**Background**

Research and teaching laboratories run stirred reactions at the half-litre scale. They need to stir, condense vapour, add liquid and read the temperature at the same time, without opening the vessel. They need a 500 mL four-neck round-bottom flask for this.

**Goals**

- Nominal capacity 500 mL, normally filled to two thirds at most.
- Four standard taper 24/40 sockets (ASTM E676: 24.0 mm at the large end, 40 mm long, 1:10 on the diameter), all usable at once. The stirrer runs on the bulb's vertical axis.
- Fittings up to 50 mm across above the rims must not touch each other. Leave at least 20 mm between rims for fingers and clips.
- A thermometer through a side neck must dip into a charge of only 100 mL.
- The flask must pour out through the front neck, the others stoppered, without leaving a pool.
- The contents must be visible.

**Constraints**

- It sits in existing 500 mL heating mantles, made for a 105 mm bulb.
- It is held by a stand clamp reaching in from behind, with padded jaws 25 mm high that open to 35 mm.
- It takes size 24 joint clips, which hook under a rim 33 mm across.
- It must fit a drying-rack bay 160 × 160 mm in plan and 180 mm high.
- Empty mass: 320 g at most.
- Service from full vacuum to atmospheric pressure, at -80 to 250 °C, with sudden changes of 80 K between baths. Autoclaving at 121 °C.
- It meets water, ethanol, acetone, dichloromethane, hydrochloric acid and bleach.
- Hoses and fittings may pull sideways with 10 N at any mouth.
- Volume: 3,000 a year. Factory cost: about 20 dollars.

---

The mantle settles the bulb: a sphere 105 mm across. The rest is a matter of getting four 24/40 sockets onto it so that the fittings clear each other, the rack still takes the flask, and the glass survives vacuum and heat.

Visible contents, dichloromethane and 250 °C together rule out the clear plastics I could afford, so it is glass. Ordinary soda-lime glass expands by about 9 × 10⁻⁶ per kelvin, borosilicate 3.3 by 3.3 × 10⁻⁶. For the same 80 K plunge the strain is nearly three times less in borosilicate. I use it for every piece, because pieces fused together must also shrink together.

**Four fittings over one small bulb**

The stirrer takes the centre neck. The clamp comes from behind, so I put the other three necks to the right, front and left, 90° apart, and leave the back empty. Spacing them at 120° would put two mouths about 28 mm behind the centre neck, beside the clamp's arm.

Upright side necks would be simplest to make. Their axes would enter the bulb 39.6 mm from the centre, though, and two 50 mm fittings would overlap by 10 mm. Necks square to the bulb's surface give plenty of room, but at the same ports and length the flask would be about 198 mm wide, and the rack allows 160 mm.

So the necks lean, but less than the surface does. Each axis enters the bulb 49° round from the pole and leans 15° from the vertical. With 66 mm from bulb to mouth, the mouth's centre is 39.6 + 66 × sin 15° = 56.7 mm from the flask's axis. A 50 mm fitting there comes in to 32.5 mm, which leaves 7.5 mm beside a 50 mm fitting on the centre neck. The rims are 24 mm apart at the closest, and the flask is 144 mm wide. A 25° lean would make it 163 mm.

The lean also aims the side necks low. Their axes meet the inside of the bulb about 3 mm above its lowest point. A 100 mL charge stands 28 mm deep, so a thermometer reaches it easily. The price is that a probe pushed right down ends 18 mm from the stirrer's axis, and must be stopped short above a wide blade.

The 49° is tight. The blend round the centre neck ends 20.8 mm from the axis and the side neck's blend starts at 23.5 mm. At 45° they would touch. This is also why the side necks are 28 mm outside while the centre neck is 32 mm: at 32 mm the side blends would come within about 1 mm of the centre one.

**A socket that wedges, clips and can be clamped**

All four sockets have the same upper end. The ground cone runs from 24.0 mm down to 20.0 mm over 40 mm, starting 1.5 mm under the rim. Above it a fire-polished lip of 1.5 mm radius leads the male cone in. The bead is 33 mm across and stands 2 mm proud of the 29 mm neck, with a sloping underside for the clip.

Outside, the socket narrows from 29 mm under the bead to 26 mm at the cone's foot. That leaves 2.7 to 3.0 mm of glass round the joint and 36 mm of length for 25 mm jaws. Because it widens upwards, the flask's weight pulls it tighter into the clamp. The side sockets stay at least 20 mm clear of the centre one there.

Full vacuum pulls a cone in with 0.1 MPa × 452 mm² = 45 N. Ignoring friction, this spreads over the cone's projected ring of 138 mm² as 0.33 MPa. The hoop stress where the wall is 2.7 mm is then 0.33 × 11.8 / 2.7 = 1.4 MPa, well under the 7 MPa I allow this glass in tension.

Under the cone the bore opens to 27.6 mm in the centre neck and 23.6 mm in the side necks, so the grinding tool can run out. It opens on a slope, because a square step would hold liquid when pouring.

**Where glass meets glass**

I could fuse plain necks on and grind the cones last. Then a bad cone scraps a whole flask, and each cone has to be ground on a neck whose lean depends on a hand-made seal. Instead, the sockets are tooled from hot tube over a tapered mandrel, ground and gauged loose, and only then fused on. A bad cone costs one socket.

At 3,000 a year a mould for the bulb is worth having. Blown in a mould with a short centre neck, the bulb comes out round and needs no drawing down from large tube, which saves hand work that the 20 dollars would have to cover. The three side ports are then blown out and reamed to low collars.

The wall is 2.2 mm in both bulb and necks, so the seals join equal thicknesses. Vacuum puts 0.1 × 52.5 / (2 × 2.2) = 1.2 MPa of compression into the plain sphere. Buckling, the greater danger to a thin shell pressed from outside, would take about 0.37 × 64,000 × (2.2 / 51.4)² = 43 MPa. A 3 mm bulb wall would add about 50 g and break the mass limit.

The centre seam is square, 53 mm under the mouth. The side seams slant by 35°, close to the slope of the bulb there, and are centred 60 mm under the mouth. A flat sawn mitre would close as well. I choose a saddle cut with a 90 mm diamond core drill, one wet plunge in a jig. It leaves a collar of uneven height, about 4 to 8 mm, and the port has to be reamed to suit. Every seam stays at least 11.5 mm below the ground cone, so the flame can be kept off the cone.

The blends are 8 mm in radius at the centre and 4 mm at the sides, with the inner radii larger by one wall, so the thickness carries round the corner. At the sides, 5 mm would run up past the seam on the inner side.

**Building it**

The sockets start as bought tube, and no finished part is bought. Cones, clips and the mantle belong to the user. The order is:

1. Tool, anneal, grind and gauge the sockets, and saddle the side ones.
2. Blow the bulb, open its ports and anneal it.
3. Fuse the centre socket on, in line with the bulb.
4. Fuse on the side sockets, each held by its cone in an angle jig, and blow the seals smooth.
5. Anneal the whole flask, check it for strain, gauge the cones again and the wall at the ports, and test it under vacuum behind a shield.
6. Pack it with its printed instructions.

**Will it fit, hold and pour?**

- **Capacity:** met. The inside sphere is 100.6 mm across and holds 533 mL.
- **Sockets:** met as drawn, all four 24/40, with the stirrer's on the axis. Each is plug-gauged.
- **Clearance:** met, with 7.5 mm between 50 mm fittings and 24 mm between rims. Both still hold if a hand-made seal is 2° out.
- **Thermometer:** met, as worked above, beside a narrow stirrer blade. Whether a probe stopped above a wide one still dips into 100 mL isn't shown; the largest blade that allows it has to be worked out and put in the instructions.
- **Pouring:** met. The lower edge of the front port lies 70° round from the pole, so a tilt of 110° brings it to the bottom. The neck then points 35° down. The slope under the cone takes back 24°, so it still drains. The stoppered necks point below level only beyond 90°, and in a slow pour the liquid left by then stands well below them.
- **Visible contents:** met. Only the ground cones are frosted.
- **Mantle, clamp and clips:** met, with a 105 mm bulb, 36 mm of neck for the 25 mm jaws, at most 29 mm thick where they open to 35 mm, and a 33 mm bead.
- **Rack:** met, at 144 × 125 × 162 mm in a bay of 160 × 160 × 180 mm.
- **Mass:** met by calculation. About 125 cm³ of glass at 2.23 g/cm³ is 280 g, and 320 g is allowed.
- **Side pull:** 10 N at a side mouth acts 80 mm from the far edge of the neck's root. On a 28 × 23.6 mm tube that is 800 / 1067 = 0.75 MPa, against my 7 MPa. The centre neck, which carries the pull on to the clamp, is stressed less. The tubes meet the target; the seal bends locally as well and is to be tested.
- **Vacuum:** met in the plain sphere and the sockets. The ports are to be tested.
- **Temperature range and autoclaving:** met, with the joints open in the autoclave. The strain point of borosilicate 3.3 is about 510 °C, far above 250 °C, and steady cold at -80 °C does not weaken it. The 80 K plunge is to be tested on finished flasks.
- **Chemicals:** met for the listed ones. Hydrofluoric acid, hot phosphoric acid and hot strong alkali attack the glass.
- **Cost:** not costed. The moulded bulb, the tube sockets and grinding them loose serve it, but the mould's share, the grinding, the four hand-made seals and the annealing have to be priced against the 20 dollars before release.

Three more weak spots remain. The flask cannot stand by itself, and a charged one put down on the bench would roll and spill, so it may be set down only in a cork ring. Laboratories have these, so none is packed, but the instructions say to use one. It is also no pressure vessel: 0.1 bar inside pushes on a stopper with about 4.5 N, so an unclipped stopper is its only relief. Clipped shut and heated it could burst, so the instructions also say to keep one fitting open to the air or to a running pump whenever the charge is heated, warms up after a cold bath or gives off gas. The even wall I have drawn is also an ideal for blown glass, and real ports will have thin places. Step 5 therefore gauges the wall there on every flask. The thinnest wall to let through is still open, and the vacuum, side-pull and plunge tests have to settle it.

design.py (build123d, millimetres) builds the pieces and their assembly, and ends with product, the parts list, where each made piece names the folder of its shop programs. Its other words: joins: how the copies of a body hold; order: each copy with the way it comes from, and how far; stands: false if it is held, hung or bolted down; carries: the load of its use; yearly: how many are made in a year; spec: the ratings, loads, sizes and flows of such a product.

FILE: design.py
"""Four-neck round-bottom flask, 500 mL: a heavy-wall borosilicate bulb with four ready-ground sockets fused on."""
import math

from build123d import *

# Bulb
BULB_D = 105
WALL = 2.2  # of bulb and necks
BULB_R = BULB_D / 2

# Sockets: standard taper 24/40, ASTM E676
JOINT_D = 24
JOINT_LENGTH = 40
TAPER = 1 / 10  # on the diameter
LIP_R = 1.5  # fire-polished lead-in above the ground cone
SOCKET_LENGTH = LIP_R + JOINT_LENGTH
SOCKET_TOP_D = 29
SOCKET_FOOT_D = 26
BEAD_D = 33  # takes a size 24 joint clip
BEAD_HEIGHT = 5.5
BEAD_R = 2.5
BEAD_SLOPE = 35  # of its underside

# Necks
HEIGHT = 162
CENTRE_D = 32
CENTRE_SHOULDER = 6  # length over which the neck swells under its socket
CENTRE_SEAL_R = 8
CENTRE_SEAM = 53  # from the mouth to where the socket is fused on
SIDE_D = 28
SIDE_SHOULDER = 3
SIDE_SEAL_R = 4
SIDE_SEAM = 60  # from the mouth to the middle of the oval seam
MITRE = 35  # slant of that seam
SADDLE_D = 90
SIDE_BLANK = 78  # length of a side socket before that cut
SIDE_LENGTH = 66  # from the bulb to the mouth
LEAN = 15  # from the vertical
PORT_ANGLE = 49  # from the bulb's pole to where a side neck's axis enters
BEARINGS = (0, -90, -180)  # right, front, left
SHOULDER_R = 3
ROOT = 20  # overlap of a collar with the bulb; no glass is left standing in the room

BULB_CENTRE = Pos(0, 0, BULB_R)
PORT = BULB_CENTRE * Rot(0, PORT_ANGLE, 0) * Pos(0, 0, BULB_R)
CENTRE_MOUTH = Pos(0, 0, HEIGHT)
SIDE_MOUTHS = [Rot(0, 0, bearing) * PORT * Rot(0, LEAN - PORT_ANGLE, 0) * Pos(0, 0, SIDE_LENGTH) for bearing in BEARINGS]
SEAM = Pos(0, 0, -SIDE_SEAM) * Rot(0, MITRE, 0)  # seen from a side socket's mouth
SADDLE = SEAM * Pos(0, 0, -SADDLE_D / 2) * Rot(90, 0, 0)


def cone_r(z):
    """Radius of the ground cone at z; the mouth is z = 0."""
    return (JOINT_D + (z + LIP_R) * TAPER) / 2


def socket_outside(d, shoulder, length):
    """Corners (r, z, rounding) of a socket, from the end of its shank up over the bead."""
    underside = (BEAD_D - SOCKET_TOP_D) / 2 * math.tan(math.radians(BEAD_SLOPE))
    return [
        (d / 2, -length, 0),
        (d / 2, -SOCKET_LENGTH - shoulder, SHOULDER_R),
        (SOCKET_FOOT_D / 2, -SOCKET_LENGTH, SHOULDER_R),
        (SOCKET_TOP_D / 2, -BEAD_HEIGHT, LIP_R),
        (BEAD_D / 2, -BEAD_HEIGHT + underside, BEAD_R),
        (BEAD_D / 2, 0, BEAD_R),
    ]


def socket_bore(d, shoulder, length):
    """Corners of its bore: the shank, the relief under the cone, the cone's foot and the lip."""
    return [
        (d / 2 - WALL, -length, 0),
        (d / 2 - WALL, -SOCKET_LENGTH - shoulder - WALL / 2, SHOULDER_R),
        (cone_r(-SOCKET_LENGTH), -SOCKET_LENGTH, 0),
        (cone_r(0), 0, LIP_R),
    ]


def socket(d, shoulder, length):
    """A beaded socket on a shank of diameter d."""
    corners = socket_outside(d, shoulder, length) + socket_bore(d, shoulder, length)[::-1]
    with BuildPart() as part:
        with BuildSketch(Plane.XZ):
            with BuildLine():
                FilletPolyline([c[:2] for c in corners], radius=[c[2] for c in corners], close=True)
            make_face()
        revolve(axis=Axis.Z)
    return part.part


def make_centre_socket():
    return socket(CENTRE_D, CENTRE_SHOULDER, CENTRE_SEAM)


def make_side_socket():
    blank = socket(SIDE_D, SIDE_SHOULDER, SIDE_BLANK)
    with BuildPart() as part:
        add(blank)
        with Locations(SADDLE):
            Cylinder(SADDLE_D / 2, BEAD_D, mode=Mode.SUBTRACT)
    return part.part


def bulb_with_collars(inset):
    """The sphere and the blended collars of its four ports; inset is the depth under the outer face."""
    downward = (Align.CENTER, Align.CENTER, Align.MAX)
    with BuildPart() as side_collar:
        Cylinder(SIDE_D / 2 - inset, SIDE_LENGTH + ROOT, align=downward)
        with Locations(SADDLE):
            Cylinder(SADDLE_D / 2 + inset, BEAD_D, mode=Mode.INTERSECT)
    with BuildPart() as body:
        with Locations(BULB_CENTRE):
            Sphere(BULB_R - inset, rotation=(0, 0, 90))
        with Locations((0, 0, HEIGHT - CENTRE_SEAM)):
            Cylinder(CENTRE_D / 2 - inset, ROOT, rotation=(0, 0, 90), align=downward)
        fillet(body.edges(Select.NEW), CENTRE_SEAL_R + inset)
        with Locations(*SIDE_MOUTHS):
            add(side_collar.part)
        fillet(body.edges(Select.NEW), SIDE_SEAL_R + inset)
    return body.part


def make_flask():
    outside = bulb_with_collars(0)
    room = bulb_with_collars(WALL)
    with BuildPart() as flask:
        add(outside)
        add(room, mode=Mode.SUBTRACT)
    return flask.part


if __name__ == "__main__":
    side_socket = make_side_socket()
    assembly = Compound(children=[
        Location() * make_flask(),  # Flask-1
        CENTRE_MOUTH * make_centre_socket(),  # Centre socket-1
        *[mouth * side_socket for mouth in SIDE_MOUTHS],  # Side socket
    ])

GLASS = "borosilicate glass 3.3"
CENTRE = "Centre socket-1"
SOCKETS = {CENTRE: CENTRE_MOUTH} | {f"Side socket-{n}": mouth for n, mouth in enumerate(SIDE_MOUTHS, 1)}

# Handling: the flask is held by its centre socket; cones and clips belong to the ware that goes into it.
GRIP_Z = HEIGHT - (BEAD_HEIGHT + SOCKET_LENGTH) / 2
GRIP = [0, (SOCKET_TOP_D + SOCKET_FOOT_D) / 4, GRIP_Z]  # at the back, where no side neck is
EMPTY_N = 2.7
GLASS_Z = 84  # its centre of mass
CHARGE_N = 3.3  # two thirds full of water
POUR = {0: 1, 25: 1, 50: 1, 60: 0.55, 70: 0.15, 80: 0.03, 110: 0}  # tilt: share of the charge that is still inside
CONE = "NS 24/40 cone"
CLIP = "joint clip 24"


def in_hand(name, mate, by, curve):
    """The hand moves the whole flask."""
    return {"act": name, "mate": mate, "from": curve[0][0], "to": curve[-1][0], "grip": CENTRE, "at": GRIP,
            "by": by, "curve": curve, "source": "worked"}


def at_socket(name, mate, by, curve):
    """One hand moves the mate while the other holds the socket; it is the same at all four."""
    return {"act": name, "mate": mate, "from": curve[0][0], "to": curve[-1][0], "hold": CENTRE, "at": [0, 0, HEIGHT],
            "by": by, "curve": curve, "source": "estimated"}


def pour_torque(tilt, share):
    """N mm about the grip; the charge lies under the bulb's centre."""
    return round((EMPTY_N * (GRIP_Z - GLASS_Z) + share * CHARGE_N * (GRIP_Z - BULB_R)) * math.sin(math.radians(tilt)))


product = {
    "name": "Four-neck round-bottom flask, 500 mL, 24/40",
    "yearly": 3000,
    "pieces": {
        "Flask": {"folder": "flask", "material": GLASS, "finish": "clear"},
        "Centre socket": {"folder": "centre_socket", "material": GLASS, "finish": "clear"},  # the ground cones are frosted
        "Side socket": {"folder": "side_socket", "material": GLASS, "finish": "clear"},
    },
    "joins": [[name, "Flask-1", "weld"] for name in SOCKETS],
    "order": [{"put": ["Flask-1"]},
              *[{"put": [name], "from": list(mouth.z_axis.direction), "travel": 30} for name, mouth in SOCKETS.items()]],
    "stands": False,  # a stand clamp, cork ring or mantle holds it
    "carries": [{"on": ["Flask-1"], "newtons": CHARGE_N}],
    "spec": {
        "size": [144, 125, HEIGHT],
        "grams": 280,
        "mates": [[CENTRE, "NS 24/40 socket"], ["Side socket-1", "NS 24/40 socket"]],
        "wetted": ["Flask-1", *SOCKETS],
        "meets": ["water", "ethanol", "acetone", "dichloromethane", "hydrochloric acid", "bleach", "autoclave"],
        "range_c": [-80, 250],
        "loads": [{"in": "Flask-1", "bar": -1}],  # full vacuum, with all four sockets closed by greased cones
        "acts": [
            in_hand("lift", "cork ring", ["weight"], [[z, EMPTY_N] for z in (0, 100)]),
            at_socket("ground joint: seat the cone", CONE, ["taper", "grease"],
                      [[0, 0], [JOINT_LENGTH - 2, 0.2], [JOINT_LENGTH - 0.2, 2], [JOINT_LENGTH, 10]]),
            at_socket("twist the greased cone", CONE, ["taper", "grease"],
                      [[0, 0], [3, 250], [10, 150], [90, 150]]),  # degrees and N mm
            at_socket("spring clamp: joint clip on", CLIP, ["arms of the clip"], [[0, 0], [8, 15], [14, 0], [17, -4], [20, 0]]),
            at_socket("spring clamp: joint clip off", CLIP, ["arms of the clip"], [[20, 0], [16, 15], [12, 0], [0, 0]]),
            at_socket("ground joint: pull the cone out", CONE, ["taper", "grease"],
                      [[JOINT_LENGTH, 12], [JOINT_LENGTH - 0.2, 3], [JOINT_LENGTH - 2, 0.5], [0, 0.3]]),
            in_hand("lift with its charge, to pour", "heating mantle", ["weight", "liquid"],
                    [[z, EMPTY_N + CHARGE_N] for z in (0, 100)]),
            in_hand("tilt and pour by the front neck", "beaker", ["weight", "liquid"],
                    [[tilt, pour_torque(tilt, share)] for tilt, share in POUR.items()]),  # degrees about x and N mm
        ],
    },
}
